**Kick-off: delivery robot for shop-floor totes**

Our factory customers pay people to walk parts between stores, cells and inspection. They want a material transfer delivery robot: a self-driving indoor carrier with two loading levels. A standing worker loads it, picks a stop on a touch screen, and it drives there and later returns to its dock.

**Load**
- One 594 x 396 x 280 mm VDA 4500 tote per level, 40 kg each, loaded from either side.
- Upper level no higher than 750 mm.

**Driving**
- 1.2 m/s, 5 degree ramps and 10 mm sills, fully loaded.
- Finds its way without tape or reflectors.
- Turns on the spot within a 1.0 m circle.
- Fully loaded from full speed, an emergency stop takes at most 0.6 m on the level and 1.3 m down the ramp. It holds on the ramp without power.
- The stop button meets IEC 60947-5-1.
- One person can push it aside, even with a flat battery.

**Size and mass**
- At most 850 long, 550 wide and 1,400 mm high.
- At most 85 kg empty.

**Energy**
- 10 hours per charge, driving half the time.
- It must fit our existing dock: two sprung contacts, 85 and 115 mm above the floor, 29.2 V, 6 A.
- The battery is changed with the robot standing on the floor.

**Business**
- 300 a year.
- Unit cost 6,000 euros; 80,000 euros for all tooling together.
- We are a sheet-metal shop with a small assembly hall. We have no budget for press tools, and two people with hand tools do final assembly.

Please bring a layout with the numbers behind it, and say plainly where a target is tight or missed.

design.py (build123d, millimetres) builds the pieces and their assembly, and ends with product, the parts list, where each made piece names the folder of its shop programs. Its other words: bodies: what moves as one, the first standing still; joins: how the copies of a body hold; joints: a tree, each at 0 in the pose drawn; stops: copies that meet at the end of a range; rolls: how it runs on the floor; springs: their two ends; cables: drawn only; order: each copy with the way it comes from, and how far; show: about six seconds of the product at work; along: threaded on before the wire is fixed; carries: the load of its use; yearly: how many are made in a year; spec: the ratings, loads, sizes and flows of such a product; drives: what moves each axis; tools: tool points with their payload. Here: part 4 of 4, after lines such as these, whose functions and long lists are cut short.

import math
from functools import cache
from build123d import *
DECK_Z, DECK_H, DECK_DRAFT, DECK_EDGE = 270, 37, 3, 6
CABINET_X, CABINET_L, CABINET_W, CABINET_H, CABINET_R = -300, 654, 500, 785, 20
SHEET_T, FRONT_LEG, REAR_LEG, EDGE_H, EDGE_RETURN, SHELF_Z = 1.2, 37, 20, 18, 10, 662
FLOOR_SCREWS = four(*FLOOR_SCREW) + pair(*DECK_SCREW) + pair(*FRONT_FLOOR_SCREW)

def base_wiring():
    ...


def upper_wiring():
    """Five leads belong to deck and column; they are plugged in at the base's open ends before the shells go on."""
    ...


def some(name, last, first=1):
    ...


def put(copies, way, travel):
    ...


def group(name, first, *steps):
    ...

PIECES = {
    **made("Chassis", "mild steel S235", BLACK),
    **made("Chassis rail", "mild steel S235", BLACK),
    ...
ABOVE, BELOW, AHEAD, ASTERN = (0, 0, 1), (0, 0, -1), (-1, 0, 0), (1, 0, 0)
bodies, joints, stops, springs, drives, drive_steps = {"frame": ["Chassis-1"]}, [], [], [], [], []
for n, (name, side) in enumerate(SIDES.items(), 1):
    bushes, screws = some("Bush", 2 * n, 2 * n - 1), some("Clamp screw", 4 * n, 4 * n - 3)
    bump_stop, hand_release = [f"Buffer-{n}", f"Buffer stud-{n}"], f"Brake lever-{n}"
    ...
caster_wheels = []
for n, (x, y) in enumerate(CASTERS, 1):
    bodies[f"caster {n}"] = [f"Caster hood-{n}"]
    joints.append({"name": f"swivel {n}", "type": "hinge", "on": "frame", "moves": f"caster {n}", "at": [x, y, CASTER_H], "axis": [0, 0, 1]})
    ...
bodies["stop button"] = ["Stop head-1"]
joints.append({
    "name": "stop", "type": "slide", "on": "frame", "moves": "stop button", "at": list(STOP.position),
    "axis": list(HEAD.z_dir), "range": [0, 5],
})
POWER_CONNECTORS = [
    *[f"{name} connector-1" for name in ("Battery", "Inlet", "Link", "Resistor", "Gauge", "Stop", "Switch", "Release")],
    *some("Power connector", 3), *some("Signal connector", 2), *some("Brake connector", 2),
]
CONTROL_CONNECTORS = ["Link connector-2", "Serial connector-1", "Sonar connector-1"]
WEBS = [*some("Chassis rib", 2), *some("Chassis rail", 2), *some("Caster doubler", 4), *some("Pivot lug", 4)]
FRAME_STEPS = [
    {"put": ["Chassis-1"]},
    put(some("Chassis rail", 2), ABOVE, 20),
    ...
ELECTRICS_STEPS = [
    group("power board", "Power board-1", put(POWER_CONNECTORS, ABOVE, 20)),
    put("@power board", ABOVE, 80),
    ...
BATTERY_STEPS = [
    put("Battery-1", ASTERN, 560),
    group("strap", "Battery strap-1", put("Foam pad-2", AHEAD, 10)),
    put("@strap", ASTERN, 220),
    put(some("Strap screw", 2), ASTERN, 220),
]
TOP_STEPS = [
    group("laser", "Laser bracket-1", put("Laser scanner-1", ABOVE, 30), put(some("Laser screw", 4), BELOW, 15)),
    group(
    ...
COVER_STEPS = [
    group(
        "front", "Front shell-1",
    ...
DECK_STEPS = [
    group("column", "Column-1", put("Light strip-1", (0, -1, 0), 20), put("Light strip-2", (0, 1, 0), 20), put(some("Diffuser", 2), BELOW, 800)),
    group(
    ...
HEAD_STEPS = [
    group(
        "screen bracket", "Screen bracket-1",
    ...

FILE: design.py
CABINET_STEPS = [
    *[group(f"shelf {n}", f"Shelf-{n}", put(some("Stiffener", 3 * n, 3 * n - 2), BELOW, 25)) for n in (1, 2)],
    group("cabinet", "Front wall-1", *[put(name, ASTERN, 45) for name in ("Cabinet floor-1", "@shelf 1", "@shelf 2", "Rear wall-1")]),
    put(some("Deck sleeve", 12, 5), ABOVE, 10),
    put("@cabinet", ASTERN, 700),
    *[
        {
            "put": [f"Deck screw-{n}" for n, (x, _) in enumerate(FLOOR_SCREWS, 1) if x * end > 0],
            "path": [[0, 0, 60], [-100 * end, 0, 0], [0, -CABINET_W, 0]],
        }
        for end in (-1, 1)
    ],
    {"put": some("Tie screw", 4), "path": [[60, 0, 0], [0, -CABINET_W, 0]]},
]

product = {
    "name": "Material transfer delivery robot",
    "yearly": 300,
    "pieces": PIECES,
    "bodies": bodies,
    "joins": [
        # TIG stitches inside; bend reliefs and slots are filled with weld and ground flush, but are drawn open
        *[[wall, name, "weld"] for wall in ("Front wall-1", "Rear wall-1") for name in ("Cabinet floor-1", "Shelf-1", "Shelf-2")],
        *[[f"Stiffener-{n}", f"Shelf-{(n + 2) // 3}", "weld"] for n in range(1, 7)],  # spot welds
        *[[name, "Chassis-1", "weld"] for name in WEBS],  # MIG fillets of 3 mm: stitches along rails and ribs, round the doublers, both faces of the lugs
        *[[f"Chassis rail-{n}", f"Chassis rib-{k}", "weld"] for n in (1, 2) for k in (1, 2)],
        *[[f"Caster doubler-{2 * k + n - 2}", name, "weld"] for n in (1, 2) for k in (1, 2) for name in (f"Chassis rail-{n}", f"Chassis rib-{k}")],
        *[[f"Bush-{n}", f"Wheel carrier-{(n + 1) // 2}", "press"] for n in range(1, 5)],
        *[[f"Hub stator-{n}", f"Axle clamp-{n}", "clamp"] for n in (1, 2)],
        # Standoffs, nuts and studs are self-clinching: the sheet flows into an undercut under a knurl, and both are left undrawn
        *[[name, "Chassis-1", "press"] for name in some("Standoff", 11) + some("Tray nut", 4)],
        *[[name, "Battery tray-1", "press"] for name in some("Strap nut", 2)],
        *[[name, "Screen bracket-1", "press"] for name in some("Standoff", 15, 12) + some("Tower nut", 4)],
        *[[f"Skirt nut-{n}", f"Skirt bracket-{(n + 7) // 8}", "press"] for n in range(1, 17)],
        *[[name, "Deck plate-1", "press"] for name in some("Clinch nut", 14)],
        *[[f"Contact stud-{n + k}", f"Charging strip-{n}", "press"] for n in (1, 2) for k in (0, 2)],
        # Only the sockets are soldered; each is one piece with the plug that is pulled out of it
        *[[name, "Power board-1", "solder"] for name in POWER_CONNECTORS],
        *[[name, "Controller board-1", "solder"] for name in CONTROL_CONNECTORS],
        ["Foam pad-1", "Chassis-1", "glue"],
        ["Foam pad-2", "Battery strap-1", "glue"],
        *[[name, "Screen bracket-1", "glue"] for name in some("Foam pad", 4, 3)],
        *[[name, "Column-1", "glue"] for name in some("Light strip", 2)],
        *[[name, "Head shell-1", "glue"] for name in some("Antenna", 2)],
        *[[name, "Chassis-1", "snap"] for name in some("Grommet", 3)],
        *[[name, "Top plate-1", "snap"] for name in some("Grommet", 5, 4)],
        *[[name, "Deck plate-1", "snap"] for name in some("Deck grommet", 2)],
        ["Column grommet-1", "Column-1", "snap"],
        *[[name, "Camera pod-1", "press"] for name in some("Pod insert", 2)],  # knurled, and melted in with heat
        ["Camera window-1", "Camera pod-1", "glue"],
    ],
    "joints": joints,
    "stops": stops,
    "springs": springs,
    "drives": drives,
    "rolls": {"along": list(AHEAD), "wheels": [["left drive", "Tyre-1"], ["right drive", "Tyre-2"], *caster_wheels]},
    "tools": [
        {"on": "Shelf-1", "at": [CABINET_X + CABINET_L / 2, 0, SHELF_Z], "payload_kg": 40},
        {"on": "Cabinet floor-1", "at": [CABINET_X + CABINET_L / 2, 0, DECK_Z], "payload_kg": 40},
    ],
    "carries": [{"on": ["Shelf-1"], "newtons": 400}, {"on": ["Cabinet floor-1"], "newtons": 400}],
    # Rails, all on the power board:
    #   battery 25.6 V, 30 Ah -> XT60 -> 30 A fuse. Dock contacts (XT30) and charge inlet (VH), 29.2 V 6 A -> diodes -> 10 A fuse -> battery.
    #   drive rail 25.6 V, 28 A peak -> two 30 A relays in series -> for each hub motor a 15 A fuse, an XT30 and 2 x 1.5 mm2;
    #     its driver is set to draw 14 A at most. Over 31 V a chopper lays 4.7 ohm across the rail, if the battery takes no charge.
    #   brakes 24 V, 2 x 0.3 A: first drive relay -> 2 A fuse -> brake relay -> each motor's second lead -> a transistor switched by the controller,
    #     which lifts them at full voltage and holds them at half (4.1 W for both), only while the robot moves.
    #   switched rail: 5 A fuse -> main switch -> three converters of 3 A.
    #   12 V for the base, 1.75 A: navigation computer with laser scanner and three cameras, 1.55 A; relay coils, 0.2 A.
    #   12 V for the head, 1.85 A: display computer with screen, antennas, light strips, and both speakers at full power.
    #   5 V, 0.1 A: controller with the ultrasonic sensor.
    # Stop: one NC contact of the button feeds the first drive relay, the other the second and the brake relay; each coil also needs
    #   the controller's enable, so nothing starts on the button's release. The controller closes the first relay, lets 10 ohm charge
    #   the drivers, then closes the second; it reads the rail behind each, and doesn't start if one has stuck.
    #   Without power the springs apply both brakes: 233 N, against 131 N of pull on a 5 degree ramp with the full load.
    #   Loaded, from 1.2 m/s, with a tyre friction of 0.6, that stops it in 0.5 m on the level and in 1.1 m down that ramp.
    # Pushing: main switch -> 1 A fuse -> release button on the head -> the brake relay's rest contact. The controller reads the button and
    #   the brakes' supply. It turns the transistor on only for a fresh press at a standstill, and a button found closed bars driving,
    #   so neither a stuck button nor a shorted transistor alone lifts the brakes. Without power, the lever on each hub lifts its brake;
    #   that hub's driver reports it over CAN, and the robot doesn't start.
    # Run time on 768 Wh: electronics 38 W, brakes 4 W, traction 52 W with the full load at 1.2 m/s. Driving half the time that is 66 W
    #   and 11.6 h; without a pause 8.2 h.
    # Charging: the charger's plug grounds the inlet's third pin, which holds the first drive relay off; the controller reads that pin,
    #   the voltage on the dock contacts, and charge and current from the battery's gauge.
    # Signals: controller -> 16-pole link -> power board -> CAN -> each motor's driver and encoder, and the battery; controller -> serial -> computer;
    #   computer -> USB -> laser scanner, depth camera, floor camera and dock camera; computer -> Ethernet -> display computer.
    "cables": base_wiring() + upper_wiring(),
    "order": FRAME_STEPS + ELECTRICS_STEPS + TOP_STEPS + DECK_STEPS + HEAD_STEPS + CABINET_STEPS + BATTERY_STEPS + COVER_STEPS,
    "show": [
        {"light": True, "seconds": 0.5},
        {"move": {"roll": 800}, "seconds": 2.2},
        {"move": {f"swivel {n}": 180 for n in range(1, 5)}, "seconds": 1},
        {"move": {"roll": 0}, "seconds": 2.2},
    ],
    "spec": {"size": [765, CABINET_W, 1255], "grams": 65000, "volts": 25.6, "watts": 66, "run_hours": 10},
}
